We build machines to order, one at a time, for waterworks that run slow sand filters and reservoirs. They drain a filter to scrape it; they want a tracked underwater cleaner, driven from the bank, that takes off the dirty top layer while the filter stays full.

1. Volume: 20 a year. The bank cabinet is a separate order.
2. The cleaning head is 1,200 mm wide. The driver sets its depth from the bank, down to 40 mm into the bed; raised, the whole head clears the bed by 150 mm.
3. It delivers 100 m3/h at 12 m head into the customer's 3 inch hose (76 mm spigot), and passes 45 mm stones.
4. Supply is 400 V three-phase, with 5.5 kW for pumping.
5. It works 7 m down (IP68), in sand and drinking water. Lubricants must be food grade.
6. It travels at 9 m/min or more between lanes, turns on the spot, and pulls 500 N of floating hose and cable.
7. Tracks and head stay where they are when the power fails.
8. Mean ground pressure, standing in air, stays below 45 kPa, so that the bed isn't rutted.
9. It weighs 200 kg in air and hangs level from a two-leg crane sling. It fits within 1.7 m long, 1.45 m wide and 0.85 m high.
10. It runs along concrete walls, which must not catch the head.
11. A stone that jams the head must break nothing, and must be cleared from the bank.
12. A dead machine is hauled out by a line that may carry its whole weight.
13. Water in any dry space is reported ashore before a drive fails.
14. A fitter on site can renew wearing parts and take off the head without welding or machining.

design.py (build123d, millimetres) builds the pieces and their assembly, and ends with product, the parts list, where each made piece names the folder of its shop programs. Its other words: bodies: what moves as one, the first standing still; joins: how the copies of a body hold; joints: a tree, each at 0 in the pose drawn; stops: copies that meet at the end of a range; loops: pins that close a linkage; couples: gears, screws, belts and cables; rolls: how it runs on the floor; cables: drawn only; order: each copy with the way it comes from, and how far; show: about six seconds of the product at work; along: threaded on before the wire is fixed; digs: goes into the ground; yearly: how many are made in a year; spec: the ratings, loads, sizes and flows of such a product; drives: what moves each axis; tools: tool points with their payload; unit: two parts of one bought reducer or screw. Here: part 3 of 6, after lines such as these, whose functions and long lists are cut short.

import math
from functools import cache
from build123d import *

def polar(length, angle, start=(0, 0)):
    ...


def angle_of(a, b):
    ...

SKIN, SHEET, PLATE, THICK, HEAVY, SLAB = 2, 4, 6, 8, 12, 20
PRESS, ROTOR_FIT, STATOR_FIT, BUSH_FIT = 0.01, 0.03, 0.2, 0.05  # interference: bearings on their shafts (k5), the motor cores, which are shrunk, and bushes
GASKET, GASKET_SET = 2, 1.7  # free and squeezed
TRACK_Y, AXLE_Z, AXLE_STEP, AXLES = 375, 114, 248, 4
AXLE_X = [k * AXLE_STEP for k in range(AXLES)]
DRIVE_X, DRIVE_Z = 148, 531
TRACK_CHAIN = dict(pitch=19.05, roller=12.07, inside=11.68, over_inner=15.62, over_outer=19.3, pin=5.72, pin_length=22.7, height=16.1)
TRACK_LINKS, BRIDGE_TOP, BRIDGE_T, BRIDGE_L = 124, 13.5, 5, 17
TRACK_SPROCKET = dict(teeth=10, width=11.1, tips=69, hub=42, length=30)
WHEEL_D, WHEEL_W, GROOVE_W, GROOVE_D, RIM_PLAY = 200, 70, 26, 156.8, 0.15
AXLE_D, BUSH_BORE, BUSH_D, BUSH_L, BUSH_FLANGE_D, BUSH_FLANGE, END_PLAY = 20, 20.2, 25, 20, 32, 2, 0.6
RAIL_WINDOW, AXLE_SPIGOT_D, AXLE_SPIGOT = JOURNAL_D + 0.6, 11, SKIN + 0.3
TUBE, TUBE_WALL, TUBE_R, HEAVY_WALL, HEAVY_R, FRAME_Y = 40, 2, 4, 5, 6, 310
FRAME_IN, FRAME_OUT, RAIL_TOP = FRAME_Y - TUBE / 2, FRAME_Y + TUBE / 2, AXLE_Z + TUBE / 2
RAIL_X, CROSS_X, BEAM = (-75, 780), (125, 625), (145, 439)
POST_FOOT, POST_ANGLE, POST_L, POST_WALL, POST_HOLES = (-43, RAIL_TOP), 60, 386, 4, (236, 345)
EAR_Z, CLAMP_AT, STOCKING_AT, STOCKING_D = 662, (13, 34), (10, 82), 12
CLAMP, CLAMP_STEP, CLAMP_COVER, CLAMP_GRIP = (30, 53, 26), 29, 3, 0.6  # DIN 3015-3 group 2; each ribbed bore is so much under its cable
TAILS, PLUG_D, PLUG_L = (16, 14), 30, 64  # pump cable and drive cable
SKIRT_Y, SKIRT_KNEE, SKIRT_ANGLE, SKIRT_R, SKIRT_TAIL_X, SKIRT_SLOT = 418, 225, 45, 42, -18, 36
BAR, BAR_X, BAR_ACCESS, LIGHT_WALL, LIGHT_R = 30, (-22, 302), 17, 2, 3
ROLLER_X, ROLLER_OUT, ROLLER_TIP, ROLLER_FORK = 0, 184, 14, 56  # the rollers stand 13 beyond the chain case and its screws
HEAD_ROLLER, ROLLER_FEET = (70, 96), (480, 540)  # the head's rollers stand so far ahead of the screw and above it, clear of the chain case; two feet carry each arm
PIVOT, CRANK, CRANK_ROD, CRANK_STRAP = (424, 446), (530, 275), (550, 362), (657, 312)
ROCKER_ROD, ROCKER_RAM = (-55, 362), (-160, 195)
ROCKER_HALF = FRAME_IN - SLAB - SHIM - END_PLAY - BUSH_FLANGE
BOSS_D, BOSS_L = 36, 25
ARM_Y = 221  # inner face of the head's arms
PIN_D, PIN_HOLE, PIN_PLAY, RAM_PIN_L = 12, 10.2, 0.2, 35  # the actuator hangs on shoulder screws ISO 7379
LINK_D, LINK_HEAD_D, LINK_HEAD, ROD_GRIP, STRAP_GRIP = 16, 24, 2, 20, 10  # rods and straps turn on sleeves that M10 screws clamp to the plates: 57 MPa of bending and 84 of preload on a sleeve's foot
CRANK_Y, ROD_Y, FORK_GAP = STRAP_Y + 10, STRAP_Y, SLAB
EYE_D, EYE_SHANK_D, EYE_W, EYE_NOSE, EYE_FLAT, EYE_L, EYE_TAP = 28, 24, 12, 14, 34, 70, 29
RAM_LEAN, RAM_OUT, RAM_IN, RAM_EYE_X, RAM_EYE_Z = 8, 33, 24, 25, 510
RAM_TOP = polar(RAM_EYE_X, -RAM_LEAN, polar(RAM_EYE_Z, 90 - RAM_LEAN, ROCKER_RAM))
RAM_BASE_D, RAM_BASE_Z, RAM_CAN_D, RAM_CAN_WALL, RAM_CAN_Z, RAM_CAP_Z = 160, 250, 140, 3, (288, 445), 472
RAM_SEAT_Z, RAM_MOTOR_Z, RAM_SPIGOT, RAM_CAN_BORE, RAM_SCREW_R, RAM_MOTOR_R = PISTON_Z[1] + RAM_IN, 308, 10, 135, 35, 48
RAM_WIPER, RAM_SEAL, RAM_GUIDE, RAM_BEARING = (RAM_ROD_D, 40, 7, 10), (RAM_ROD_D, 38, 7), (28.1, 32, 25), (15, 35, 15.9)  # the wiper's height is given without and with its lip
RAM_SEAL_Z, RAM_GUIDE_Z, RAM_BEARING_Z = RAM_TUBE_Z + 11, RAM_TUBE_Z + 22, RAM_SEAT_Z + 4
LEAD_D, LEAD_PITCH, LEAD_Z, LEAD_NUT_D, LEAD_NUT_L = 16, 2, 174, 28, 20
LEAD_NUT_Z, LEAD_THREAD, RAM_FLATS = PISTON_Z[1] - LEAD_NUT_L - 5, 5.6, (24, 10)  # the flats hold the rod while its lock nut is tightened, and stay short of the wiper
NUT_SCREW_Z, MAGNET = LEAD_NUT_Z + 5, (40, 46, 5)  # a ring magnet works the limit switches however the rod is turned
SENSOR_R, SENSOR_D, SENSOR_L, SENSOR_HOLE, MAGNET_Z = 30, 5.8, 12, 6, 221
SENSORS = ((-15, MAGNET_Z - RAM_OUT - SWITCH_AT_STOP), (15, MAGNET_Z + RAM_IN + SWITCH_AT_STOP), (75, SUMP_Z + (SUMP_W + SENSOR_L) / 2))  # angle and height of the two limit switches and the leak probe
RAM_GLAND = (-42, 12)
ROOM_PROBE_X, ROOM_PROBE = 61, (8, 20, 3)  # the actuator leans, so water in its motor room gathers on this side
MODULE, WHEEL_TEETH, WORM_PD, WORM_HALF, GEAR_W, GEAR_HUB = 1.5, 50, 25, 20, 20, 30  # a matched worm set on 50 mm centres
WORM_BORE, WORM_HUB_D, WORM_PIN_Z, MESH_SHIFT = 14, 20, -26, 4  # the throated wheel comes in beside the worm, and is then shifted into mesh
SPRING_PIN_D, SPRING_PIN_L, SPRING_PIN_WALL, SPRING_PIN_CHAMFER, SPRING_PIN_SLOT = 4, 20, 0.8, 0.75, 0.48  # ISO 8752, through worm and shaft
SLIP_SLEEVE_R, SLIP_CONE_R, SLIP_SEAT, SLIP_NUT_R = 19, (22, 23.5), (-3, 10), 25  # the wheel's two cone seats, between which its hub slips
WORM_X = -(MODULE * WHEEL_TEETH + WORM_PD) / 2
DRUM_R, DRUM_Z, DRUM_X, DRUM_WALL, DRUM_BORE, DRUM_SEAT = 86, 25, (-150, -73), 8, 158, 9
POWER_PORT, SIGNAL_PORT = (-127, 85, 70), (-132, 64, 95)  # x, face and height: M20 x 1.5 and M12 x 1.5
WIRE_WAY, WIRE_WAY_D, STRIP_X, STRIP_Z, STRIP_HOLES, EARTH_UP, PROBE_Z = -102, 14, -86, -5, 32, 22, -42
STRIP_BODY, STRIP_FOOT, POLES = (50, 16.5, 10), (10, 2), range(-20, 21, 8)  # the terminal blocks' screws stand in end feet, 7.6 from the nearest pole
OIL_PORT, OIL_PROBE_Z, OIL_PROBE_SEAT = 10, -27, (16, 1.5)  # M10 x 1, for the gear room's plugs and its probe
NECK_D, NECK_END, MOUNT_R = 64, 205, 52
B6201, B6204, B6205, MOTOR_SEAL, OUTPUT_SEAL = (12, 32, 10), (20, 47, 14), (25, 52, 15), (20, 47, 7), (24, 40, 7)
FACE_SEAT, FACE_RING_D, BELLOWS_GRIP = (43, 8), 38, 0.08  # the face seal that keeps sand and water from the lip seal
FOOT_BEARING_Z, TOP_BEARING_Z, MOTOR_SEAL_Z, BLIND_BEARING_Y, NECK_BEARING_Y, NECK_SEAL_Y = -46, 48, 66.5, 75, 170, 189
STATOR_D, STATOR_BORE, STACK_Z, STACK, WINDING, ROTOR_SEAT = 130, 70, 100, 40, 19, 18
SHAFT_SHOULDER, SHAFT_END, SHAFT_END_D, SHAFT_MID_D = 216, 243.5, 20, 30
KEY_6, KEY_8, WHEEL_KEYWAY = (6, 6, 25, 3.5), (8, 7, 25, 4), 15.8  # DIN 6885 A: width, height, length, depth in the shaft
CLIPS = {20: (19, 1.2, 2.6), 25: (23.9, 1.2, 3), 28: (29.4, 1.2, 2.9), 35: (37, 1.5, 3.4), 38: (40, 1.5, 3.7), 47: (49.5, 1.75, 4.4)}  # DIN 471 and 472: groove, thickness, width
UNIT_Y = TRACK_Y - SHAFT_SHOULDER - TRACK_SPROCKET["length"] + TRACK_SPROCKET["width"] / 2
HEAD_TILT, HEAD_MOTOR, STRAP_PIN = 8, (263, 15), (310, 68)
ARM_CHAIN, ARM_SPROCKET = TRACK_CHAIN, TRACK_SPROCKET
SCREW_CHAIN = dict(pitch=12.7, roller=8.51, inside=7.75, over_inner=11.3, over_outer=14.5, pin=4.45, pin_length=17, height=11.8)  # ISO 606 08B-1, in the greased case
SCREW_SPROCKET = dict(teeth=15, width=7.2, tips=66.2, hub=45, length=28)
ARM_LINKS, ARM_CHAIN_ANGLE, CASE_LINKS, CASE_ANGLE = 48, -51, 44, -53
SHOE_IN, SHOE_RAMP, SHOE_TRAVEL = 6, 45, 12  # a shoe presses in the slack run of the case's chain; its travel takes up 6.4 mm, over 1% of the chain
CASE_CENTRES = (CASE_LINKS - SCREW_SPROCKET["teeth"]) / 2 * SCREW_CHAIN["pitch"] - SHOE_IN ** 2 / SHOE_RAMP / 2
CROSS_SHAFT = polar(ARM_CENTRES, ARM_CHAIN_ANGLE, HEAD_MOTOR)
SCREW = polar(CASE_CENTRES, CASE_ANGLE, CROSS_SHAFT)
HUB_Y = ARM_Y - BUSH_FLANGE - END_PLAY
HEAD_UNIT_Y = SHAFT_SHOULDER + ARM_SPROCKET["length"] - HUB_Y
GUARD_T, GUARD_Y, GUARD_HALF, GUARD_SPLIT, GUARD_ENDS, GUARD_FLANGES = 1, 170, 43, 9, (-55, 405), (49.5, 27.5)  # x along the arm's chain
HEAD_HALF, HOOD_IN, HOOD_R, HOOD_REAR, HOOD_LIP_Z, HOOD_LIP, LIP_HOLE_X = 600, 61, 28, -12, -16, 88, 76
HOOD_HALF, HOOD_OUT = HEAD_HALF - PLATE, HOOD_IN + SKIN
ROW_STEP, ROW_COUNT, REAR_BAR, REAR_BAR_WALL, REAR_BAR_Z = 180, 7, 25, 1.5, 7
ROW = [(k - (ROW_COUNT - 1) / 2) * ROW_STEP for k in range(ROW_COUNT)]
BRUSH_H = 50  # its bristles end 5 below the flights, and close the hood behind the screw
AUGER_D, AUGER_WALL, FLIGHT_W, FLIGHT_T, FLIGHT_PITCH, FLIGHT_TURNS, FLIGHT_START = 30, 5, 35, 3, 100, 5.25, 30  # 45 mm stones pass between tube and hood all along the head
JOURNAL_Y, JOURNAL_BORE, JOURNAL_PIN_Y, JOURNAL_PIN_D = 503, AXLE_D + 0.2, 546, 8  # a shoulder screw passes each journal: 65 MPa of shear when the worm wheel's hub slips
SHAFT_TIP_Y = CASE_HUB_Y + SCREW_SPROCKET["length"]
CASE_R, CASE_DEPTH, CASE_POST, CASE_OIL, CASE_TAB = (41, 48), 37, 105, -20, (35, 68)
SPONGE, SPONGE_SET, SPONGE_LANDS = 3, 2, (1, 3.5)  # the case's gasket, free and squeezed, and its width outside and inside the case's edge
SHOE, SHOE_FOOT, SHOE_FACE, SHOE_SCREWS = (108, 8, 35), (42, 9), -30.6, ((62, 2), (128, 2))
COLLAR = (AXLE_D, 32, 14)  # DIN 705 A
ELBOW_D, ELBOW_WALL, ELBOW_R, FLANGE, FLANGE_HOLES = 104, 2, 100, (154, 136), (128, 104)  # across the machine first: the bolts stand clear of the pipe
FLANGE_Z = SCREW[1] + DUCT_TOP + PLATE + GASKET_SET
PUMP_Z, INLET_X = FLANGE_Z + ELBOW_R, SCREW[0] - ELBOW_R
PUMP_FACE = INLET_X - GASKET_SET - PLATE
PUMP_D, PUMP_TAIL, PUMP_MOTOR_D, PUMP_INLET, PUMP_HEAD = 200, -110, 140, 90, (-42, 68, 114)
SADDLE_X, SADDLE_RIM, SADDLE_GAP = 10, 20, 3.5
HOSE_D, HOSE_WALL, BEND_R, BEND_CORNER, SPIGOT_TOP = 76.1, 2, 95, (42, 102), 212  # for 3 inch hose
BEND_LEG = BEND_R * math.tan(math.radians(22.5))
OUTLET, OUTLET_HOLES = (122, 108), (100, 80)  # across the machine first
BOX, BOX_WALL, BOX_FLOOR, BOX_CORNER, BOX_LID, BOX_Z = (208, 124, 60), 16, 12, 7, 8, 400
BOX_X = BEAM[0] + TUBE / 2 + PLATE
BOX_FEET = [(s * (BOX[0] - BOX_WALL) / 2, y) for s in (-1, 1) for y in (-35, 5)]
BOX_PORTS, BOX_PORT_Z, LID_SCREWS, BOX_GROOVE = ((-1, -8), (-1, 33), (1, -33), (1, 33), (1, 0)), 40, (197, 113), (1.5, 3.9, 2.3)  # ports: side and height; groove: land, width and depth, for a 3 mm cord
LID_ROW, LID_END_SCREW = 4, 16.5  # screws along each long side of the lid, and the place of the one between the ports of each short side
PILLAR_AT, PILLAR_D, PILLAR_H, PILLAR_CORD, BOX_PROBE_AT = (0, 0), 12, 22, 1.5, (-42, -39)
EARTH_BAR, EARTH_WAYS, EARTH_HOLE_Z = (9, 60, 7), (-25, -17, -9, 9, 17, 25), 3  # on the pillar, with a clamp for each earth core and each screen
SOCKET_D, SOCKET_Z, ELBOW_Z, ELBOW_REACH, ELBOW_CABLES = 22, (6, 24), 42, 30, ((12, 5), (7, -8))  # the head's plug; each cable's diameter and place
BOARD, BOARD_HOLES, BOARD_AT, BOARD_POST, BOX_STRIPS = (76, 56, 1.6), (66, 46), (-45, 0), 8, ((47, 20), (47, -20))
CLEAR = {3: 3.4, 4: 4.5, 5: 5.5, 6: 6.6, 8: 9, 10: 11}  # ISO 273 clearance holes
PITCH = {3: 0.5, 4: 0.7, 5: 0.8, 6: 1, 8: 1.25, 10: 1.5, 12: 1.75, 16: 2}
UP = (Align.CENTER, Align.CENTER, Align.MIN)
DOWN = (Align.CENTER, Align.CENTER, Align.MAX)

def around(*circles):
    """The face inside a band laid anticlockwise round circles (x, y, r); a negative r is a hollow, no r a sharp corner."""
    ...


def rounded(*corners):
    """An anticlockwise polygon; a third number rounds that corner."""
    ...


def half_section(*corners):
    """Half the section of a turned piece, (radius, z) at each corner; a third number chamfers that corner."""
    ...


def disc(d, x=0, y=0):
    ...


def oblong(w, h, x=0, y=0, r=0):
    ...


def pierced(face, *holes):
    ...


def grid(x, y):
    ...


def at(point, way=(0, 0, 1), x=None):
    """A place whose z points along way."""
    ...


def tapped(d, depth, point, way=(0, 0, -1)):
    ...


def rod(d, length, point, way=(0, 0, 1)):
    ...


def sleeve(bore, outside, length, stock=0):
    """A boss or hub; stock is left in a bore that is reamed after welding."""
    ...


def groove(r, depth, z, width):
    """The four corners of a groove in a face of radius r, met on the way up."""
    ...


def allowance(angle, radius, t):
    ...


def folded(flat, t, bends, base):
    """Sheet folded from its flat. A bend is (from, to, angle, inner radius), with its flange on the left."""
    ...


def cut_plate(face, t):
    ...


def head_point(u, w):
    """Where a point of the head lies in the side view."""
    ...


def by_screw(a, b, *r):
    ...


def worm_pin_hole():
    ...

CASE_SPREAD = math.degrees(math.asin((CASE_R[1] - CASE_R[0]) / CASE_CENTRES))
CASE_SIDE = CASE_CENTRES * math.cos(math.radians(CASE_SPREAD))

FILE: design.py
def case_band_flat():
    """The chain case's wall, rolled round both sprockets; its seam lies in the middle of the lower side."""
    turns = [(180 + s * 2 * CASE_SPREAD, r - SKIN) for s, r in ((1, CASE_R[1]), (-1, CASE_R[0]))]
    (big, small), leg, depth = (allowance(a, r, SKIN) for a, r in turns), CASE_SIDE / 2 - 0.15, CASE_DEPTH - SPONGE_SET
    face = rounded((-small - leg, 0), (CASE_SIDE + big + leg, 0), (CASE_SIDE + big + leg, depth), (-small - leg, depth))
    x0, x1 = CASE_SIDE + big / 2, -small / 2
    return face, SKIN, [((x0, depth), (x0, 0), *turns[0]), ((x1, 0), (x1, depth), *turns[1])], (CASE_SIDE / 2, depth / 2)


def make_case_band():
    with BuildPart() as band:
        add(folded(*case_band_flat()))
    return band.part


def case_outline(out=0):
    return around((0, 0, CASE_R[0] + out), (CASE_CENTRES, 0, CASE_R[1] + out))


def make_case_lid():
    return cut_plate(pierced(case_outline(), disc(CLEAR[6], CASE_POST), disc(5, CASE_OIL)), SKIN)


TAB_ANGLE = angle_of((0, 0), CASE_TAB) - CASE_ANGLE
TAB_REACH, TAB_R = polar(math.hypot(*CASE_TAB), TAB_ANGLE - CASE_SPREAD)[1] - CASE_R[1], 9


def make_case_tab():
    return cut_plate(pierced(around((-TAB_R, -TAB_REACH), (TAB_R, -TAB_REACH), (0, 0, TAB_R)), disc(CLEAR[6])), SHEET)


def make_case_gasket():
    """Closed-cell EPDM sponge, drawn free; the post and the tab let the case's edge squeeze it by a third."""
    notch = oblong(2 * TAB_R + 2, 2 * TAB_REACH).moved(Location((*polar(math.hypot(*CASE_TAB), TAB_ANGLE, (CASE_CENTRES, 0)), 0), (0, 0, CASE_SPREAD)))
    return cut_plate(pierced(case_outline(SPONGE_LANDS[0]), case_outline(-SPONGE_LANDS[1]), notch), SPONGE)


def shoe_faces():
    """The chain shoe's wall, its foot with a notch for the post, and its slots; the origin lies in the middle of its working face."""
    half, back, front, middle = SHOE[0] / 2, -SHOE[1], SHOE_FOOT[0], CASE_CENTRES / 2
    wall = rounded((-half, back, 1.5), (half, back, 1.5), (half, -2.5, 1.5), (half - 12, 0, 30), (12 - half, 0, 30), (-half, -2.5, 1.5))
    post, low = CASE_POST - middle, -SHOE_FACE - SHOE_TRAVEL - 7
    foot = rounded((-half, back, 1.5), (half, back, 1.5), (half, front, 8), (post + 7, front, 2), (post + 7, low, 6.5), (post - 7, low, 6.5), (post - 7, front, 2), (-half, front, 8))
    return wall, foot, [around(*[(x - middle, y - SHOE_FACE - shift, CLEAR[6] / 2) for shift in (0, SHOE_TRAVEL)]) for x, y in SHOE_SCREWS]


def make_chain_shoe():
    wall, foot, slots = shoe_faces()
    with BuildPart() as shoe:
        extrude(pierced(foot, *slots), SHOE_FOOT[1], (0, 0, 1))
        extrude(wall, SHOE[2], (0, 0, 1))
    return shoe.part


# ---------------------------------------------------------------- junction box

def lid_screws():
    length, width = LID_SCREWS
    rows = [(length * (k / (LID_ROW - 1) - 0.5), s * width / 2) for k in range(LID_ROW) for s in (-1, 1)]
    return rows + [(s * length / 2, -s * LID_END_SCREW) for s in (-1, 1)]


def box_room(out=0):
    return oblong(BOX[0] - 2 * (BOX_WALL - out), BOX[1] - 2 * (BOX_WALL - out), r=BOX_CORNER + out)


def board_holes():
    return [(BOARD_AT[0] + i * BOARD_HOLES[0] / 2, BOARD_AT[1] + j * BOARD_HOLES[1] / 2) for i in (-1, 1) for j in (-1, 1)]


def strip_holes():
    return [(x + s * STRIP_HOLES, y) for x, y in BOX_STRIPS for s in (-1, 1)]


def make_junction_box():
    land, width, depth = BOX_GROOVE
    with BuildPart() as box:
        extrude(oblong(*BOX[:2]), BOX[2], (0, 0, 1))
        extrude(box_room().moved(Location((0, 0, BOX_FLOOR))), BOX[2], (0, 0, 1), mode=Mode.SUBTRACT)
        extrude(pierced(box_room(land + width), box_room(land)).moved(Location((0, 0, BOX[2]))), depth, (0, 0, -1), mode=Mode.SUBTRACT)
        add([tapped(5, 13, (*spot, BOX[2])) for spot in lid_screws()], mode=Mode.SUBTRACT)
        add([tapped(3, 7.5, (*spot, BOX_FLOOR)) for spot in board_holes() + strip_holes()], mode=Mode.SUBTRACT)
        add([tapped(6, 16, (*spot, 0), (0, 0, 1)) for spot in BOX_FEET], mode=Mode.SUBTRACT)
        add([rod(20, BOX_WALL + 2, (s * BOX[0] / 2, y, BOX_PORT_Z), (-s, 0, 0)) for s, y in BOX_PORTS], mode=Mode.SUBTRACT)  # glands and socket M20 x 1.5
        add([rod(PILLAR_D, BOX_FLOOR, (*PILLAR_AT, 0)), Solid.make_cone(PILLAR_D / 2 + 1, PILLAR_D / 2, 1, Plane((*PILLAR_AT, 0)))], mode=Mode.SUBTRACT)
    return box.part


def make_box_lid():
    return cut_plate(pierced(oblong(*BOX[:2], r=2), *[disc(CLEAR[5], *spot) for spot in lid_screws()]), BOX_LID)


def make_monitor_board():
    return cut_plate(pierced(oblong(*BOARD[:2]), *[disc(3.2, x - BOARD_AT[0], y - BOARD_AT[1]) for x, y in board_holes()]), BOARD[2])


# ---------------------------------------------------------------- bought parts

HEADS = {"ISO4762": {3: (5.5, 3), 5: (8.5, 5), 6: (10, 6), 8: (13, 8)}, "ISO7380": {4: (7.6, 2.2), 5: (9.5, 2.75), 6: (10.5, 3.3), 8: (14, 4.4), 10: (17.5, 5.5)}, "ISO4017": {4: (7, 2.8), 5: (8, 3.5), 6: (10, 4), 8: (13, 5.3)}}
NUTS = {5: (8, 4.7), 6: (10, 5.2), 8: (13, 6.8), 10: (16, 8.4), 12: (18, 6), 16: (24, 8)}
NYLON_COLLAR = {5: 1.5, 6: 1.8, 8: 2.4}  # ISO 7040
SHOULDERS = {8: (6, 11, 13, 5.5, 4), 12: (10, 16, 18, 8, 6)}  # ISO 7379: thread and its length, head and its height, key


def hexagon(across):
    return around(*[polar(across / math.sqrt(3), a) for a in range(0, 360, 60)])


def turned(*corners):
    with BuildPart() as part:
        revolve(half_section(*corners), Axis.Z)
    return part.part


def ring(bore, outside, length):
    return cut_plate(pierced(disc(outside), disc(bore)), length)


@cache
def make_screw(kind, d, length):
    across, high = HEADS[kind][d]
    with BuildPart() as screw:
        Cylinder(d / 2, length, align=DOWN)
        if kind == "ISO4017":
            extrude(hexagon(across), high, (0, 0, 1))
        else:
            crown = [(across / 2, 0.15 * high), (0.42 * across, 0.6 * high), (0.22 * across, high)] if kind == "ISO7380" else [(across / 2, high, 0.1 * d)]
            revolve(half_section((0, 0), (across / 2, 0), *crown, (0, high)), Axis.Z)
            extrude(hexagon(d * (0.6 if kind == "ISO7380" else 0.8)).moved(Location((0, 0, high))), 0.55 * high, (0, 0, -1), mode=Mode.SUBTRACT)
    return screw.part


@cache
def make_nut(d):
    return cut_plate(pierced(hexagon(NUTS[d][0]), disc(d)), NUTS[d][1])


@cache
def make_lock_nut(d):
    across, high = NUTS[d]
    with BuildPart() as nut:
        extrude(pierced(hexagon(across), disc(d)), high, (0, 0, 1))
        revolve(half_section((d / 2, high), (0.47 * across, high), (0.4 * across, high + NYLON_COLLAR[d]), (d / 2, high + NYLON_COLLAR[d])), Axis.Z)
    return nut.part


def make_studding(d, length):
    return turned((0, -length), (d / 2, -length, 0.6), (d / 2, 0, 0.6), (0, 0))


def make_set_screw(d, length):
    with BuildPart() as screw:
        Cylinder(d / 2, length, align=DOWN)
        extrude(hexagon(d / 2), length / 3, (0, 0, -1), mode=Mode.SUBTRACT)
    return screw.part


def make_shoulder_screw(d, top, play=0):
    """Its shoulder begins at z = 0."""
    (thread_d, length, head, high, key), r = SHOULDERS[d], (d - play) / 2
    with BuildPart() as screw:
        revolve(half_section((0, -length), (thread_d / 2, -length, 0.8), (thread_d / 2, 0), (r, 0), (r, top), (head / 2, top), (head / 2, top + high, 1), (0, top + high)), Axis.Z)
        extrude(hexagon(key).moved(Location((0, 0, top + high))), 0.6 * high, (0, 0, -1), mode=Mode.SUBTRACT)
    return screw.part


def make_circlip(d):
    root, thick, width = CLIPS[d]
    out = math.copysign(width, d - root)
    seat, rim = disc(root), disc(root + 1.6 * out, -0.2 * out)
    eyes = [polar(root / 2 + 0.85 * out, s * math.degrees(3.4 * width / root)) for s in (-1, 1)]
    with BuildPart() as clip:
        extrude(pierced(*(seat, rim)[::1 if out < 0 else -1]), thick, (0, 0, 1))
        add([rod(1.4 * width, thick, (*eye, 0)) for eye in eyes])
        add([*[rod(0.7 * width, thick, (*eye, 0)) for eye in eyes], Solid.extrude(oblong(root, 2 * eyes[1][1] - 0.9 * width, root / 2), (0, 0, thick))], mode=Mode.SUBTRACT)
    return clip.part


def make_key(key):
    w, h, length, _ = key
    return cut_plate(around((0, -(length - w) / 2, w / 2), (0, (length - w) / 2, w / 2)), h)


def make_o_ring(bore, cord):
    with BuildPart() as o_ring:
        Torus((bore + cord) / 2, cord / 2)
    return o_ring.part


def make_lid_seal():
    path = box_room(BOX_GROOVE[0] + BOX_GROOVE[1] / 2).wire()
    with BuildPart() as seal:
        sweep(disc(3).moved(at(path @ 0, tuple(path % 0))), path)
    return seal.part


def make_inner_ring(size):
    bore, outside, width = size
    land = (bore + 0.32 * (outside - bore)) / 2
    return turned((bore / 2, 0, 0.6), (land, 0), (land, width), (bore / 2, width, 0.6))


def make_outer_ring(size):
    """The outer ring with its balls and shields."""
    bore, outside, width = size
    inner, rim = (bore + 0.32 * (outside - bore)) / 2 + 0.03, outside / 2 - 0.14 * (outside - bore)
    return turned((inner, 0.3), (rim, 0.3), (rim, 0), (outside / 2, 0, 0.6), (outside / 2, width, 0.6), (rim, width), (rim, width - 0.3), (inner, width - 0.3))


def make_lip_seal(size):
    r, out, w = size[0] / 2, size[1] / 2, size[2]
    return turned((r + 0.22 * w, 0), (out, 0, 0.4), (out, w, 0.4), (out - 1.8, w), (out - 1.8, 0.28 * w), (r + 0.32 * w, 0.28 * w), (r + 0.38 * w, 0.9 * w), (r + 0.23 * w, 0.95 * w), (r, 0.72 * w), (r + 0.2 * w, 0.28 * w))


def make_face_seat():
    """The face seal's fixed ring in its rubber cup."""
    bore, (outside, width) = OUTPUT_SEAL[0] / 2 + 0.75, FACE_SEAT
    return turned((bore, 0), (outside / 2, 0, 0.6), (outside / 2, width), (bore, width))


def make_face_ring():
    """The face seal's turning ring, on its bellows and spring; the sprocket's hub presses it to this length."""
    bore, r, length = (OUTPUT_SEAL[0] - BELLOWS_GRIP) / 2, FACE_RING_D / 2, SHAFT_SHOULDER - NECK_END
    return turned((bore + 1, 0.03), (r - 3, 0.03), (r - 3, 1.5), (r, 1.5, 0.5), (r, length, 0.5), (bore, length), (bore, 6), (bore + 1, 5))


def make_worm():
    """Drawn at its pitch diameter."""
    bore, hub, foot = WORM_BORE / 2, WORM_HUB_D / 2, FOOT_BEARING_Z + B6201[2]
    with BuildPart() as worm:
        revolve(half_section((bore, foot), (hub, foot, 1), (hub, -WORM_HALF), (WORM_PD / 2, -WORM_HALF, 1), (WORM_PD / 2, WORM_HALF, 1), (bore, WORM_HALF, 0.5)), Axis.Z)
        add(worm_pin_hole(), mode=Mode.SUBTRACT)
    return worm.part


def slip_cones():
    """The two cones on which the worm wheel sits, upward."""
    (waist, rim), (low, high) = SLIP_CONE_R, SLIP_SEAT
    return (rim, low), (waist, (low + high) / 2), (rim, high)


def make_worm_wheel():
    """Its throat wraps the worm, and is drawn at the pitch line."""
    tip, rim, web = MODULE * (WHEEL_TEETH + 3) / 2, GEAR_W / 2, SLIP_SEAT[0]
    with BuildPart() as wheel:
        revolve(half_section(*slip_cones(), (tip, rim, 0.5), (tip, -rim, 0.5), (31, -rim), (30, web)), Axis.Z)
        Torus(-WORM_X, WORM_PD / 2 + 0.1, mode=Mode.SUBTRACT)
    return wheel.part


def make_slip_hub():
    """The wheel's torque limiter: a keyed sleeve with a fixed cone, and a loose cone that disc springs press under a locked nut."""
    bore, hub, (low, high) = B6205[0] / 2, GEAR_HUB / 2, SLIP_SEAT
    with BuildPart() as limiter:
        revolve(half_section((bore, -hub, 0.5), (SLIP_NUT_R, -hub, 1), (SLIP_NUT_R, low - 1), (SLIP_CONE_R[1], low - 1), *slip_cones(), (SLIP_CONE_R[1], high + 1), (SLIP_SLEEVE_R, high + 1), (SLIP_SLEEVE_R, hub, 0.5), (bore, hub, 0.5)), Axis.Z)
        extrude(oblong(WHEEL_KEYWAY, KEY_8[0], WHEEL_KEYWAY / 2), GEAR_HUB, both=True, mode=Mode.SUBTRACT)
    return limiter.part


def make_spring_pin_pin():
    with BuildPart() as pin:
        with Locations((0, 0, -SPRING_PIN_L / 2)):
            Cylinder(SPRING_PIN_D / 2, SPRING_PIN_L)
            chamfer(pin.edges().filter_by(GeomType.CIRCLE), SPRING_PIN_CHAMFER, 0.5 * SPRING_PIN_WALL)
            Cylinder(SPRING_PIN_D / 2 - SPRING_PIN_WALL, SPRING_PIN_L, mode=Mode.SUBTRACT)
        with Locations((0, -SPRING_PIN_D / 2, -SPRING_PIN_L / 2)):
            Box(SPRING_PIN_SLOT, SPRING_PIN_D, SPRING_PIN_L, mode=Mode.SUBTRACT)
    return pin.part


def make_oil_probe():
    with BuildPart() as probe:
        revolve(half_section((0, -14), (2, -14), (2, -10), (OIL_PORT / 2, -10), (OIL_PORT / 2, 0), (7, 0), (7, 3), (0, 3)), Axis.Z)
        extrude(hexagon(12).moved(Location((0, 0, 3))), 7, (0, 0, 1))
    return probe.part


def make_bearing_nut():
    with BuildPart() as nut:
        revolve(half_section((RAM_BEARING[0] / 2, 0), (12.5, 0, 2), (12.5, 5), (RAM_BEARING[0] / 2, 5)), Axis.Z)
        with PolarLocations(12.5, 4):
            Box(4, 4, 10, mode=Mode.SUBTRACT)
    return nut.part


def make_shaft_collar():
    with BuildPart() as collar:
        add(sleeve(*COLLAR))
        add(rod(6, COLLAR[1], (0, 0, COLLAR[2] / 2), (1, 0, 0)), mode=Mode.SUBTRACT)
    return collar.part


def make_rod_seal():
    """Drawn free: its lips stand 0.45 into rod and bore."""
    r, out, h = RAM_SEAL[0] / 2, RAM_SEAL[1] / 2, RAM_SEAL[2]
    return turned((r + 0.2, 0), (out - 0.2, 0), (out + 0.45, 0.82 * h), (out - 0.3, h), (out - 1.5, h), ((r + out) / 2, 0.55 * h), (r + 1.5, h), (r + 0.3, h), (r - 0.45, 0.82 * h))

def make_rod_wiper():
    """Drawn free: its lip stands 0.3 into the rod, and its steel case is pressed into the tube."""
    r, out, (case, lip) = RAM_WIPER[0] / 2, (RAM_WIPER[1] + BUSH_FIT) / 2, RAM_WIPER[2:]
    return turned((r + 0.8, 0), (out, 0, 0.4), (out, case), (r + 3, case), (r + 0.6, lip), (r - 0.3, lip), (r + 0.8, case - 1))


def make_gland(d, cable):
    across, top = d + 4, 1.2 * d
    with BuildPart() as gland:
        for z, high in ((0, 0.28 * d), (0.34 * d, 0.42 * d)):
            extrude(hexagon(across).moved(Location((0, 0, z))), high, (0, 0, 1))
        revolve(Plane.XZ * rounded((0, -7), (d / 2, -7), (d / 2, 0.4 * d), (0.48 * across, 0.4 * d), (0.48 * across, top, 0.22 * d), (0, top)), Axis.Z)
        Cylinder(cable / 2 + 0.1, 3 * d, mode=Mode.SUBTRACT)
    return gland.part


def make_cable_clamp():
    """Two halves and a cover plate, drawn shut; the cables lie along x."""
    with BuildPart() as clamp:
        extrude(pierced(oblong(*CLAMP[:2], r=3), disc(CLEAR[8])), CLAMP[2] + CLAMP_COVER, (0, 0, 1))
        add([rod(cable - CLAMP_GRIP, CLAMP[0], (-CLAMP[0] / 2, s * CLAMP_STEP / 2, CLAMP[2] / 2), (1, 0, 0)) for cable, s in zip(TAILS, (-1, 1))], mode=Mode.SUBTRACT)
    return clamp.part


def make_head_socket():
    low, high = SOCKET_Z
    with BuildPart() as socket:
        revolve(half_section((0, -BOX_WALL), (10, -BOX_WALL), (10, 0), (SOCKET_D / 2, 0), (SOCKET_D / 2, high, 0.8), (8, high), (8, low + 4), (0, low + 4)), Axis.Z)
        extrude(hexagon(27), low, (0, 0, 1))
    return socket.part


def make_head_plug():
    """An angled plug with a locking ring, moulded onto the screw motor's two cables, which leave toward -y."""
    (low, high), r = SOCKET_Z, PLUG_D / 2
    with BuildPart() as plug:
        revolve(half_section((SOCKET_D / 2, low + 3), (r, low + 3, 1), (r, high + 4, 1), (r - 3, high + 4), (r - 3, ELBOW_Z + 10, 4), (0, ELBOW_Z + 10), (0, low + 5), (7.9, low + 5), (7.9, high), (SOCKET_D / 2, high)), Axis.Z)
        extrude(Plane.XZ * around(*[(x, ELBOW_Z, d / 2 + 2.5) for d, x in ELBOW_CABLES]), ELBOW_REACH, (0, -1, 0))
        add([rod(d + 0.1, 12, (x, -ELBOW_REACH, ELBOW_Z), (0, 1, 0)) for d, x in ELBOW_CABLES], mode=Mode.SUBTRACT)
    return plug.part


def make_cable_plug(cable):
    r, bore = PLUG_D / 2, cable / 2 + 0.05
    return turned((bore, 0), (bore + 2, 0), (r - 2, 24), (r - 2, 40), (r, 40, 1), (r, PLUG_L, 1), (r - 4, PLUG_L), (r - 4, 46), (0, 46), (0, 30), (bore, 30))


def make_plug(d):
    with BuildPart() as plug:
        revolve(half_section((0, -9), (d / 2, -9), (d / 2, 0), (d / 2 + 2.5, 0), (d / 2 + 2.5, 3, 0.5), (0, 3)), Axis.Z)
        extrude(hexagon(d / 2).moved(Location((0, 0, 3))), 7, (0, 0, -1), mode=Mode.SUBTRACT)
    return plug.part


def make_earth_lug():
    with BuildPart() as lug:
        extrude(around((0, 0, 5), (-8, 0, 1.8)), 0.8)
        add(rod(3.6, 6, (-7, 0, 1.8), (-1, 0, 0)))
        add([rod(5.3, 0.8, (0, 0, 0)), rod(2.1, 6, (-7, 0, 1.9), (-1, 0, 0))], mode=Mode.SUBTRACT)
    return lug.part


def make_earth_bar():
    with BuildPart() as bar:
        Box(*EARTH_BAR, align=UP)
        add([rod(CLEAR[5], EARTH_BAR[2], (0, 0, 0)), *[rod(3.2, 2 * EARTH_BAR[0], (-EARTH_BAR[0], y, EARTH_HOLE_Z), (1, 0, 0)) for y in EARTH_WAYS]], mode=Mode.SUBTRACT)
        add([rod(5, 2.5, (0, y, EARTH_BAR[2])) for y in EARTH_WAYS])
    return bar.part


def make_terminal_strip():
    width, thick = STRIP_FOOT
    with BuildPart() as strip:
        Box(*STRIP_BODY, align=UP)
        extrude(pierced(oblong(2 * STRIP_HOLES + width, width, r=2), *[disc(3.2, s * STRIP_HOLES) for s in (-1, 1)]), thick, (0, 0, 1))
        add([rod(3.2, 20, (x, -10, 6), (0, 1, 0)) for x in POLES], mode=Mode.SUBTRACT)
        add([rod(4, 2, (x, y, 8)) for x in POLES for y in (-5.5, 5.5)], mode=Mode.SUBTRACT)
    return strip.part


def make_stator():
    r, bore = STATOR_D / 2, STATOR_BORE / 2
    return turned((bore, 0), (bore + 3, 0), (bore + 3, -WINDING, 5), (r - 6, -WINDING, 5), (r - 6, 0), (r, 0), (r, STACK), (r - 6, STACK), (r - 6, STACK + WINDING, 5), (bore + 3, STACK + WINDING, 5), (bore + 3, STACK), (bore, STACK))


def pitch_radius(chain, sprocket):
    return chain["pitch"] / 2 / math.sin(math.pi / sprocket["teeth"])


def make_sprocket(chain, size):
    """ISO 606 teeth about z = 0, the hub toward +z, a gap and the keyway toward +x."""
    seat, flank, t = 0.505 * chain["roller"], 0.12 * chain["roller"] * (size["teeth"] + 2), math.radians(70 - 45 / size["teeth"])
    p, tips, half, side = pitch_radius(chain, size), size["tips"] / 2, size["width"] / 2, 0.13 * chain["pitch"]
    centre = (p - (seat + flank) * math.cos(t), (seat + flank) * math.sin(t))
    edge = [Vector(*polar(flank, -math.degrees(t) + k * math.degrees(0.36 * chain["roller"] / flank), centre)) for k in range(3)]
    other = [Vector(v.X, -v.Y) for v in edge]
    gap = Face(Wire([Edge.make_three_point_arc(*edge), Edge.make_three_point_arc(*other), Edge.make_three_point_arc(edge[0], (p - seat, 0, 0), other[0]), Edge.make_line(edge[2], other[2])]))
    with BuildPart() as sprocket:
        revolve(half_section((SHAFT_END_D / 2, -half), (tips - 6, -half), (tips, side - half), (tips, half - side), (tips - 6, half), (size["hub"] / 2, half), (size["hub"] / 2, size["length"] - half, 0.5), (SHAFT_END_D / 2, size["length"] - half)), Axis.Z)
        with PolarLocations(0, size["teeth"]):
            add(Solid.extrude(gap.moved(Location((0, 0, -half))), (0, 0, 2 * half)), mode=Mode.SUBTRACT)
        extrude(oblong(12.8, KEY_6[0], 6.4), size["length"], both=True, mode=Mode.SUBTRACT)
        add(rod(6, size["hub"], (0, 0, size["length"] / 2), (1, 0, 0)), mode=Mode.SUBTRACT)
    return sprocket.part


def links_between(pins):
    return [(((p[0] + q[0]) / 2, (p[1] + q[1]) / 2), math.degrees(math.atan2(q[1] - p[1], q[0] - p[0]))) for p, q in zip(pins, pins[1:] + pins[:1])]


def roller_chain(size, pins, bridged=False):
    """A closed chain through its pins, about z = 0; bridged outer links carry the pads."""
    # one outer link is a joining link with a spring clip; all are drawn alike
    half, high = size["pitch"] / 2, size["height"] / 2
    plate = around((-half, 0, high), (half, 0, high))
    with BuildPart() as inner:
        extrude(plate, size["over_inner"] / 2, both=True)
        Box(4 * size["pitch"], 4 * high, size["inside"], mode=Mode.SUBTRACT)
        with Locations((-half, 0), (half, 0)):
            Cylinder(size["roller"] / 2, size["inside"])
            Cylinder(size["pin"] / 2 + 0.15, 2 * size["pin_length"], mode=Mode.SUBTRACT)
    with BuildPart() as outer:
        extrude(plate, size["over_outer"] / 2, both=True)
        if bridged:
            extrude(oblong(BRIDGE_L, BRIDGE_TOP, 0, -BRIDGE_TOP / 2), size["over_outer"] / 2, both=True)
        Box(4 * size["pitch"], 2 * (BRIDGE_TOP - BRIDGE_T), size["over_inner"] + 0.1, mode=Mode.SUBTRACT)
        with Locations((-half, 0), (half, 0)):
            Cylinder(size["pin"] / 2, size["pin_length"])
        if bridged:
            add(rod(5, BRIDGE_TOP, (0, 0, 0), (0, -1, 0)), mode=Mode.SUBTRACT)
    return Compound([(inner if k % 2 else outer).part.solid().moved(Location((*middle, 0), (0, 0, angle))) for k, (middle, angle) in enumerate(links_between(pins))])


def track_run(sag):
    """The pins of a track whose upper run sags so far, and the gap that is left to close."""
    pitch, low = TRACK_CHAIN["pitch"], WHEEL_D / 2 - BRIDGE_TOP
    wheel = math.hypot(low, pitch / 2) + 0.02
    circles = [(AXLE_X[0], AXLE_Z, wheel), (AXLE_X[-1], AXLE_Z, wheel), (DRIVE_X, DRIVE_Z, pitch_radius(TRACK_CHAIN, TRACK_SPROCKET))]
    ways = [math.degrees(math.atan2(b[1] - a[1], b[0] - a[0]) + math.asin((a[2] - b[2]) / math.dist(a[:2], b[:2]))) % 360 for a, b in zip(circles, circles[1:] + circles[:1])]
    path = []
    for k, (a, b) in enumerate(zip(circles, circles[1:] + circles[:1])):
        p, q, turn = polar(a[2], ways[k] - 90, a), polar(b[2], ways[k] - 90, b), (ways[(k + 1) % 3] - ways[k]) % 360
        for f in (n / 400 for n in range(400)):
            point = polar(sag * 4 * f * (1 - f) * (k == 1), ways[k] + 90, (p[0] + f * (q[0] - p[0]), p[1] + f * (q[1] - p[1])))
            for c in circles:
                if math.dist(point, c[:2]) < c[2]:
                    point = polar(c[2], math.degrees(math.atan2(point[1] - c[1], point[0] - c[0])), c)
            path.append(point)
        path += [polar(b[2], ways[k] - 90 + turn * n / 150, b) for n in range(150)]
    path = [(x, max(z, AXLE_Z - low - 0.02)) for x, z in path]
    pins, ahead = [(AXLE_X[0] - pitch / 2, AXLE_Z - low - 0.02)], zip(path * 2, (path * 2)[1:])
    for a, b in ahead:
        near, far = math.dist(a, pins[-1]), math.dist(b, pins[-1])
        if near < pitch <= far:
            pins.append(tuple(u + (v - u) * (pitch - near) / (far - near) for u, v in zip(a, b)))
            if len(pins) > TRACK_LINKS:
                return pins[:-1], pins[0][0] - pins[-1][0]


@cache
def track_pins():
    low, high = 0, 60
    while high - low > 0.01:
        sag = (low + high) / 2
        low, high = (low, sag) if track_run(sag)[1] > 0 else (sag, high)
    return track_run(low)[0]


def drive_pins(chain, sprocket, links, centres, phase=0, shoe=0):
    """The pins of a chain on two like sprockets, clockwise from the top of the first; a shoe presses the lower run in so far."""
    teeth, pitch, r = sprocket["teeth"], chain["pitch"], pitch_radius(chain, sprocket)
    top, wrap = centres / pitch, teeth / 2

    def pin(s):
        if s < top + wrap:
            return (s * pitch, r) if s < top else polar(r, 90 - (s - top) * 360 / teeth, (centres, 0))
        if s > links - wrap:
            return polar(r, 90 + (links - s) * 360 / teeth)
        x = centres * (links - wrap - s) / (links - teeth - top)
        near = min(x, centres - x)
        return x, -max(r - shoe * min(1, near / SHOE_RAMP), math.sqrt(max(0, r ** 2 - near ** 2)))

    return [pin(k + phase) for k in range(links)]


LEAD_LOCK_Z = RAM_BEARING_Z + RAM_BEARING[2]


def make_lead_screw():
    """A collar takes its push, and a lock nut M15 x 1 its pull."""
    seat, end = (RAM_BEARING[0] + PRESS) / 2, LEAD_LOCK_Z + LEAD_THREAD
    with BuildPart() as screw:
        revolve(half_section((0, LEAD_Z), (LEAD_D / 2, LEAD_Z, 2), (LEAD_D / 2, RAM_SEAT_Z - 1), (10, RAM_SEAT_Z - 1), (10, RAM_BEARING_Z), (seat, RAM_BEARING_Z), (seat, LEAD_LOCK_Z - 1),
                             (RAM_BEARING[0] / 2, LEAD_LOCK_Z - 1), (RAM_BEARING[0] / 2, end), (6, end), (6, end + 10), (0, end + 10)), Axis.Z)
        add(Solid.make_box(4, 14, 12, Plane((5, -7, end))), mode=Mode.SUBTRACT)
    return screw.part


def make_lead_nut():
    with BuildPart() as nut:
        add(ring(LEAD_D + 0.2, LEAD_NUT_D - 0.05, LEAD_NUT_L))
        add(rod(6.1, 4, (3 - LEAD_NUT_D / 2, 0, NUT_SCREW_Z - LEAD_NUT_Z), (-1, 0, 0)), mode=Mode.SUBTRACT)
    return nut.part


def d_shaft(d):
    return pierced(disc(d), oblong(d, 2 * d, d - 1))


def make_coupling():
    return cut_plate(pierced(disc(22), d_shaft(12)), RAM_MOTOR_Z - LEAD_LOCK_Z - LEAD_THREAD - 0.5)


def make_lift_motor():
    with BuildPart() as motor:
        revolve(half_section((6.03, 0), (RAM_MOTOR_R + 7, 0), (RAM_MOTOR_R + 7, 7), (40, 7), (40, 50), (38, 52), (38, 112, 4), (0, 112), (0, 30), (6.03, 30)), Axis.Z)
        add([rod(CLEAR[5], 7, (*polar(RAM_MOTOR_R, a), 0)) for a in range(0, 360, 90)], mode=Mode.SUBTRACT)
    return motor.part


def make_lift_motor_shaft():
    with BuildPart() as shaft:
        Cylinder(6, 29.8, align=UP)
        extrude(d_shaft(12), 14, (0, 0, -1))
    return shaft.part


def pipe_bend(d, wall, r, angle):
    with BuildPart() as bend:
        revolve(pierced(disc(d), disc(d - 2 * wall)), Axis((r, 0, 0), (0, 1, 0)), angle)
    return bend.part


def make_saddle_trim():
    """Rubber edging on the saddle, drawn 0.7 into the pump that it carries."""
    lip, seat, leg = PUMP_D / 2 - 0.7, PUMP_D / 2 + SADDLE_GAP, PUMP_D / 2 + SADDLE_GAP + 8
    section = half_section((lip, -2), (leg, -2), (leg, 0), (seat, 0), (seat, PLATE), (leg, PLATE), (leg, PLATE + 2), (lip, PLATE + 2))
    with BuildPart() as trim:
        revolve(section.rotate(Axis.Z, 200), Axis.Z, 140)
    return trim.part


def make_brush():
    with BuildPart() as brush:
        extrude(pierced(oblong(REAR_BAR - 1, 2 * HOOD_HALF - 10), *[disc(CLEAR[5], 0, y) for y in ROW]), SHEET, (0, 0, -1))
        extrude(oblong(5, 2 * HOOD_HALF - 10, 9), BRUSH_H, (0, 0, -1))
    return brush.part


# The pump's z runs back from its inlet face, and its x points up.
PUMP_L = PUMP_FACE - PUMP_TAIL
BEND_END = polar(BEND_LEG, -45, BEND_CORNER)
OUTLET_FACE = polar(THICK + GASKET_SET, -45, BEND_END)
PUMP_OUTLET = at((OUTLET_FACE[1] - PUMP_Z, 0, PUMP_FACE - OUTLET_FACE[0]), (-1, 0, -1))


def make_pump_body():
    # the inside only shows the water's way through the bought pump, whose own passages take 45 mm stones
    r, jacket, motor, bore = PUMP_D / 2, PUMP_D / 2 - 6, PUMP_MOTOR_D / 2, HOSE_D - 2 * HOSE_WALL
    with BuildPart() as pump:
        revolve(half_section((0, 0), (r - 8, 0), (r - 2, 8), (r, 26), *groove(r, 1.5, 110, 4), *groove(r, 1.5, PUMP_L - 140, 4), (r, PUMP_L, 14), (0, PUMP_L)), Axis.Z)
        add([rod(bore + 8, 215, (0, 0, 0)).moved(PUMP_OUTLET), Solid.extrude(oblong(*OUTLET, r=12), (0, 0, 12)).moved(PUMP_OUTLET)])
        add(rod(bore, 230, (0, 0, 0)).moved(PUMP_OUTLET).cut(rod(2 * motor + 10, PUMP_L, (0, 0, 0))), mode=Mode.SUBTRACT)
        revolve(half_section((0, 0), (PUMP_INLET / 2, 0), (PUMP_INLET / 2, 25), (jacket, 25), (jacket, 420), (motor, 420), (motor, 95), (16, 95), (16, 170), (46, 170), (46, 400), (16, 400), (16, 430), (0, 430)), Axis.Z, mode=Mode.SUBTRACT)
        add([*[rod(8, 20, (*spot, 0)) for spot in grid(*FLANGE_HOLES[::-1])], *[rod(8, 12, (*spot, 0)).moved(PUMP_OUTLET) for spot in grid(*OUTLET_HOLES)]], mode=Mode.SUBTRACT)
    return pump.part


def make_pump_impeller():
    with BuildPart() as impeller:
        revolve(half_section((0, 62), (14, 66), (22, 84), (72, 84), (72, 94.7), (15.95, 94.7), (15.95, 170.3), (45.5, 170.3), (45.5, 399.7), (15.95, 399.7), (15.95, 428), (0, 428)), Axis.Z)
        with PolarLocations(0, 2):
            add(Solid.extrude(around((24, 0, 3), (40, 34, 3), (10, 68, 3), (32, 32, -2)).moved(Location((0, 0, 26))), (0, 0, 59)))
    return impeller.part


def make_pump_head():
    x, d, top = PUMP_HEAD
    with BuildPart() as head:
        add(turned((0, PUMP_D / 4), (d / 2, PUMP_D / 4), (d / 2, top - PUMP_Z - 14), (d / 2 - 16, top - PUMP_Z), (0, top - PUMP_Z)).moved(at((0, 0, PUMP_FACE - x), (1, 0, 0))))
        add(rod(32, d / 2 + 24, (top - PUMP_Z - 50, 0, PUMP_FACE - x), (0, -1, 0)))
        add([rod(PUMP_D, PUMP_L, (0, 0, 0)), rod(18.2, 40, (top - PUMP_Z - 50, -d / 2 + 10, PUMP_FACE - x), (0, -1, 0))], mode=Mode.SUBTRACT)
    return head.part


# ---------------------------------------------------------------- places

SIDES = (-1, 1)  # right, left
X, Y, Z = Vector(1, 0, 0), Vector(0, 1, 0), Vector(0, 0, 1)


def lift(z, turn=0):
    return Location((0, 0, z), (0, 0, turn))


def flip(z):
    return at((0, 0, z), (0, 0, -1))


def across(s, y, spot=(0, 0), way=1):
    """On side s, y from the middle, with z pointing outward (way -1: inward)."""
    return at((spot[0], s * y, spot[1]), (0, s * way, 0))


def upright(s, y, t, spot=(0, 0), angle=0):
    """A plate drawn in the side view, whose inner face lies y from the middle on side s."""
    return at((spot[0], -y if s < 0 else y + t, spot[1]), (0, -1, 0)) * lift(0, angle)


def sloping(y, spot, angle):
    (x, z), (a, b) = polar(1, angle), polar(1, angle - 90)
    return at((spot[0], y, spot[1]), (x, 0, z), (a, 0, b))


def circle_of(r, angles, z):
    return [Location((*polar(r, a), z)) for a in angles]


HEAD = Location((PIVOT[0], 0, PIVOT[1]), (0, -HEAD_TILT, 0))
HOOD = HEAD * Location((SCREW[0], 0, SCREW[1]))
RAM = Location((ROCKER_RAM[0], 0, ROCKER_RAM[1]), (0, RAM_LEAN, 0))
PUMP = HEAD * at((PUMP_FACE, 0, PUMP_Z), (-1, 0, 0), (0, 0, 1))
INLET = HEAD * at((INLET_X, 0, PUMP_Z), (1, 0, 0))
DUCT = HEAD * Location((SCREW[0], 0, FLANGE_Z), (0, 0, 90))
OUTFALL = HEAD * at((BEND_END[0], 0, BEND_END[1]), (1, 0, -1))
JUNCTION = at((BOX_X, 0, BOX_Z), (1, 0, 0))
REAR, STRAP_TOP = (AXLE_X[0], AXLE_Z), head_point(*STRAP_PIN)
AXLE_SPOTS = [(x, AXLE_Z) for x in AXLE_X]
RAILS = [sloping(s * FRAME_Y, REAR, 0) * lift(0, 90 - 90 * s) for s in SIDES]
RAIL_ENDS = [at((RAIL_X[0], s * FRAME_Y, AXLE_Z), (-1, 0, 0)) for s in SIDES]
AXLE_SEATS = (AXLE_SPIGOT + 1.6, SKIN + LIGHT_WALL, SKIN, SKIN)  # what lies under each axle's screw: spigot and washer, plate and bar, or the plate alone
POST_SPOTS = [polar(along, POST_ANGLE, POST_FOOT) for along in POST_HOLES]
ROLLER_Z = AXLE_Z - BAR
ROLLERS = [place * Location((x, s * (SKIRT_Y + SKIN + ROLLER_OUT), z)) for place, x, z in ((Location(), ROLLER_X, ROLLER_Z), (HOOD, *HEAD_ROLLER)) for s in SIDES]  # two on the frame, two on the head
WHEELS = [across(s, TRACK_Y, spot) for s in SIDES for spot in AXLE_SPOTS]
HALVES = [wheel * half for wheel in WHEELS for half in (Location(), flip(0) * lift(0, 90))]
PADS = [at((x, s * TRACK_Y, z), (nx, 0, nz), (nz, 0, -nx)) for s in SIDES for middle, angle in links_between(track_pins())[::2] for (x, z), (nx, nz) in [(polar(BRIDGE_TOP, angle - 90, middle), polar(1, angle - 90))]]

# Each sprocket is turned so that a gap meets a roller.
TOOTH = 360 / SCREW_SPROCKET["teeth"]
TRACK_PHASE = angle_of((DRIVE_X, DRIVE_Z), max(track_pins(), key=lambda pin: pin[1]))
CROSS_PHASE = ARM_CHAIN_ANGLE + 90
CASE_PHASE = (CASE_ANGLE + 90 - CROSS_PHASE) / TOOTH % 1
SCREW_PHASE = CROSS_PHASE + (CASE_CENTRES / SCREW_CHAIN["pitch"] - 20) * TOOTH  # its journal screws face the hood's mouth
CROSS = HEAD * upright(-1, 0, 0, CROSS_SHAFT, CROSS_PHASE)
AUGER = HEAD * upright(-1, 0, 0, SCREW, SCREW_PHASE)
ARM_CHAIN_Y, CASE_CHAIN_Y = HUB_Y - ARM_SPROCKET["length"] + ARM_SPROCKET["width"] / 2, SHAFT_TIP_Y - SCREW_SPROCKET["width"] / 2
GUARD = HEAD * upright(-1, GUARD_Y, 0, HEAD_MOTOR, ARM_CHAIN_ANGLE)
CASE = HEAD * upright(-1, HEAD_HALF, 0, CROSS_SHAFT, CASE_ANGLE)
CASE_EDGE = polar(CASE_R[0], CASE_ANGLE + CASE_SPREAD + 90, CROSS_SHAFT)
TAB = HEAD * upright(-1, HEAD_HALF, 0, by_screw(*CASE_TAB), CASE_ANGLE + CASE_SPREAD)

# The gear motors of the right track, the left track and the screw
UNITS = [Location((DRIVE_X, -UNIT_Y, DRIVE_Z)), Location((DRIVE_X, UNIT_Y, DRIVE_Z)), HEAD * Location((HEAD_MOTOR[0], HEAD_UNIT_Y, HEAD_MOTOR[1]), (0, 0, 180))]
OUT_SIDES, PHASES = (-1, 1, 1), (-TRACK_PHASE, -TRACK_PHASE, ARM_CHAIN_ANGLE - 90)
NECKS = [u * across(s, 0) for u, s in zip(UNITS, OUT_SIDES)]
BLINDS = [u * across(-s, 0) for u, s in zip(UNITS, OUT_SIDES)]
OUTPUTS = [neck * lift(0, s * phase) for neck, s, phase in zip(NECKS, OUT_SIDES, PHASES)]
COLUMNS = [u * Location((WORM_X, 0, 0)) for u in UNITS]
COVERS = [u * at((DRUM_X[0], 0, DRUM_Z), (-1, 0, 0), (0, -1, 0)) for u in UNITS]
STRIPS = [u * at((STRIP_X, 0, STRIP_Z), (-1, 0, 0)) for u in UNITS] + [JUNCTION * Location((*spot, BOX_FLOOR)) for spot in BOX_STRIPS]
PILLAR = JUNCTION * Location((*PILLAR_AT, 0))
EARTHS = [strip * Location((STRIP_HOLES, -EARTH_UP, 0)) for strip in STRIPS[:3]]
BAR_SEAT = PILLAR * lift(PILLAR_H)
PROBES = [u * at((DRUM_X[1] - DRUM_WALL, 0, PROBE_Z), (-1, 0, 0)) for u in UNITS] + [JUNCTION * Location((*BOX_PROBE_AT, BOX_FLOOR))]
BARRELS = [barrel for pair in zip(NECKS, BLINDS) for barrel in pair]
GLAND_SIDES = (-1, 1, 1)
ARM_SPROCKETS = [OUTPUTS[2] * lift(SHAFT_SHOULDER + ARM_SPROCKET["width"] / 2), CROSS * lift(ARM_CHAIN_Y)]
SCREW_SPROCKETS = [CROSS * flip(CASE_CHAIN_Y), AUGER * flip(CASE_CHAIN_Y)]
SHAFT_ENDS = [out * lift(SHAFT_SHOULDER + size["length"]) for out, size in zip(OUTPUTS, (TRACK_SPROCKET, TRACK_SPROCKET, ARM_SPROCKET))]


def port(k, size, s):
    return UNITS[k] * across(s, size[1], size[::2])


def keyed(shaft, key, d, z):
    return shaft * at((d / 2 - key[3], 0, z), (1, 0, 0))


POWER_GLANDS = [port(k, POWER_PORT, s) for k, s in enumerate(GLAND_SIDES)]
SIGNAL_GLAND = port(2, SIGNAL_PORT, 1)
BOX_ENTRIES = [JUNCTION * at((s * BOX[0] / 2, y, BOX_PORT_Z), (s, 0, 0)) for s, y in BOX_PORTS]
LIFT_GLAND = RAM * Location((*RAM_GLAND, RAM_CAP_Z))
CORNERS = range(45, 360, 90)
SENSOR_SEATS = [RAM * Location((*polar(SENSOR_R, a), z - SENSOR_L / 2)) for a, z in SENSORS]
ROOM_SEAT = RAM * Location((ROOM_PROBE_X, 0, RAM_CAN_Z[0] + RAM_SPIGOT))
ROD_EYES = [sloping(s * ROD_Y, spot, angle) for s in SIDES for spot, angle in ((ROCKER_ROD, 0), (CRANK_ROD, 180))] + [RAM]
TOP_EYE = RAM * Location((RAM_EYE_X, 0, RAM_EYE_Z))
PIVOT_PINS = [across(s, FRAME_IN, spot, -1) for spot in (PIVOT, CRANK) for s in SIDES]
FORK_OUT = FORK_GAP / 2 + PLATE
LINK_PINS = [across(s, y, spot, way) for s in SIDES for y, spot, way in ((ROD_Y - ROD_GRIP / 2, ROCKER_ROD, 1), (CRANK_Y, CRANK_ROD, -1))]
STRAP_PINS = [across(s, y, spot, way) for s in SIDES for y, spot, way in ((CRANK_Y, CRANK_STRAP, -1), (ARM_Y + SHEET, STRAP_TOP, 1))]
RAM_PINS = [across(-1, FORK_OUT - RAM_PIN_L - PIN_PLAY, spot) for spot in (ROCKER_RAM, RAM_TOP)]
BOSSES = [*[HEAD * across(s, ARM_Y) for s in SIDES], *[across(s, ARM_Y, CRANK) for s in SIDES], HEAD * across(-1, ARM_Y + BOSS_L, CROSS_SHAFT, -1)]
SEAL_BOSSES = [HEAD * across(s, HEAD_HALF, spot, -1) for s, spot in ((-1, SCREW), (-1, CROSS_SHAFT), (1, SCREW))]
BUSHES = [*[boss * lift(BOSS_L) for boss in BOSSES], *[across(s, ROCKER_HALF, REAR) for s in SIDES], *[boss * flip(0) for boss in SEAL_BOSSES[:2]]]
LINK_BUSHES = [*[eye * across(s, EYE_W / 2) for eye in ROD_EYES[:4] for s in SIDES], *[pin * flip(STRAP_GRIP - PLATE) for pin in STRAP_PINS]]
RAM_BUSHES = [eye * across(s, EYE_W / 2) for eye in (ROD_EYES[4], TOP_EYE) for s in SIDES]
JOURNAL_PINS = [AUGER * at((-AUGER_D / 2, 0, s * JOURNAL_PIN_Y), (1, 0, 0)) for s in SIDES]
SHAFT_COLLAR = CROSS * lift(ARM_Y + BOSS_L + END_PLAY)
BAR_X_MID = -HOOD_OUT - REAR_BAR / 2
FLAP_Z = HOOD_LIP_Z + SHEET
CLAMP_SEAT = Location((CLAMP_AT[0], FORK_OUT + CLAMP_AT[1], EAR_Z + THICK / 2))
PLUGS = [at((-118, 122, 650), (-4, 0.6, -3)), at((-122, 160, 618), (-4, 0.6, -3))]


# ---------------------------------------------------------------- product

STEEL, ALLOY, CAST, GREY = "stainless steel 316", "aluminium 6061-T6", "aluminium A356", "#66737c plastic"


def made(names, material=STEEL, finish="stainless steel", **more):
    return {name: {"folder": name.lower().replace(" ", "_").replace("-", "_"), "material": material, "finish": finish, **more} for name in names.split(", ")}


def bought(names, what, material=STEEL, finish="stainless steel", **more):
    return {name: {"bought": what, "material": material, "finish": finish, **more} for name in names.split(", ")}


def thread(male, d, start, end, pitch=None):
    return {"male": male, "d": d, "pitch": pitch or PITCH[d], "from": list(start), "to": list(end)}


def some(name, *numbers):
    return [f"{name}-{n}" for n in numbers]


def first(name, count):
    return some(name, *range(1, count + 1))


def share(name, k, count=1):
    """The copies that belong to the k-th of several like groups."""
    return some(name, *range(k * count + 1, (k + 1) * count + 1))


def copies(names, k=0):
    return [f"{name}-{k + 1}" for name in names.split(", ")]


def point(place, *local):
    return [round(v, 2) for v in (place * Location(local or (0, 0, 0))).position]


def way(place, *local):
    return [round(v, 5) for v in (place * Location(local or (0, 0, 1))).position - place.position]


def spot3(spot, y=0):
    return [spot[0], y, spot[1]]


def joined(how, a, *others):
    return [[a, b, how] for b in others]


def hinge(name, on, moves, where, axis=(0, 1, 0), **more):
    return {"name": name, "type": "hinge", "on": on, "moves": moves, "at": where, "axis": list(axis), **more}
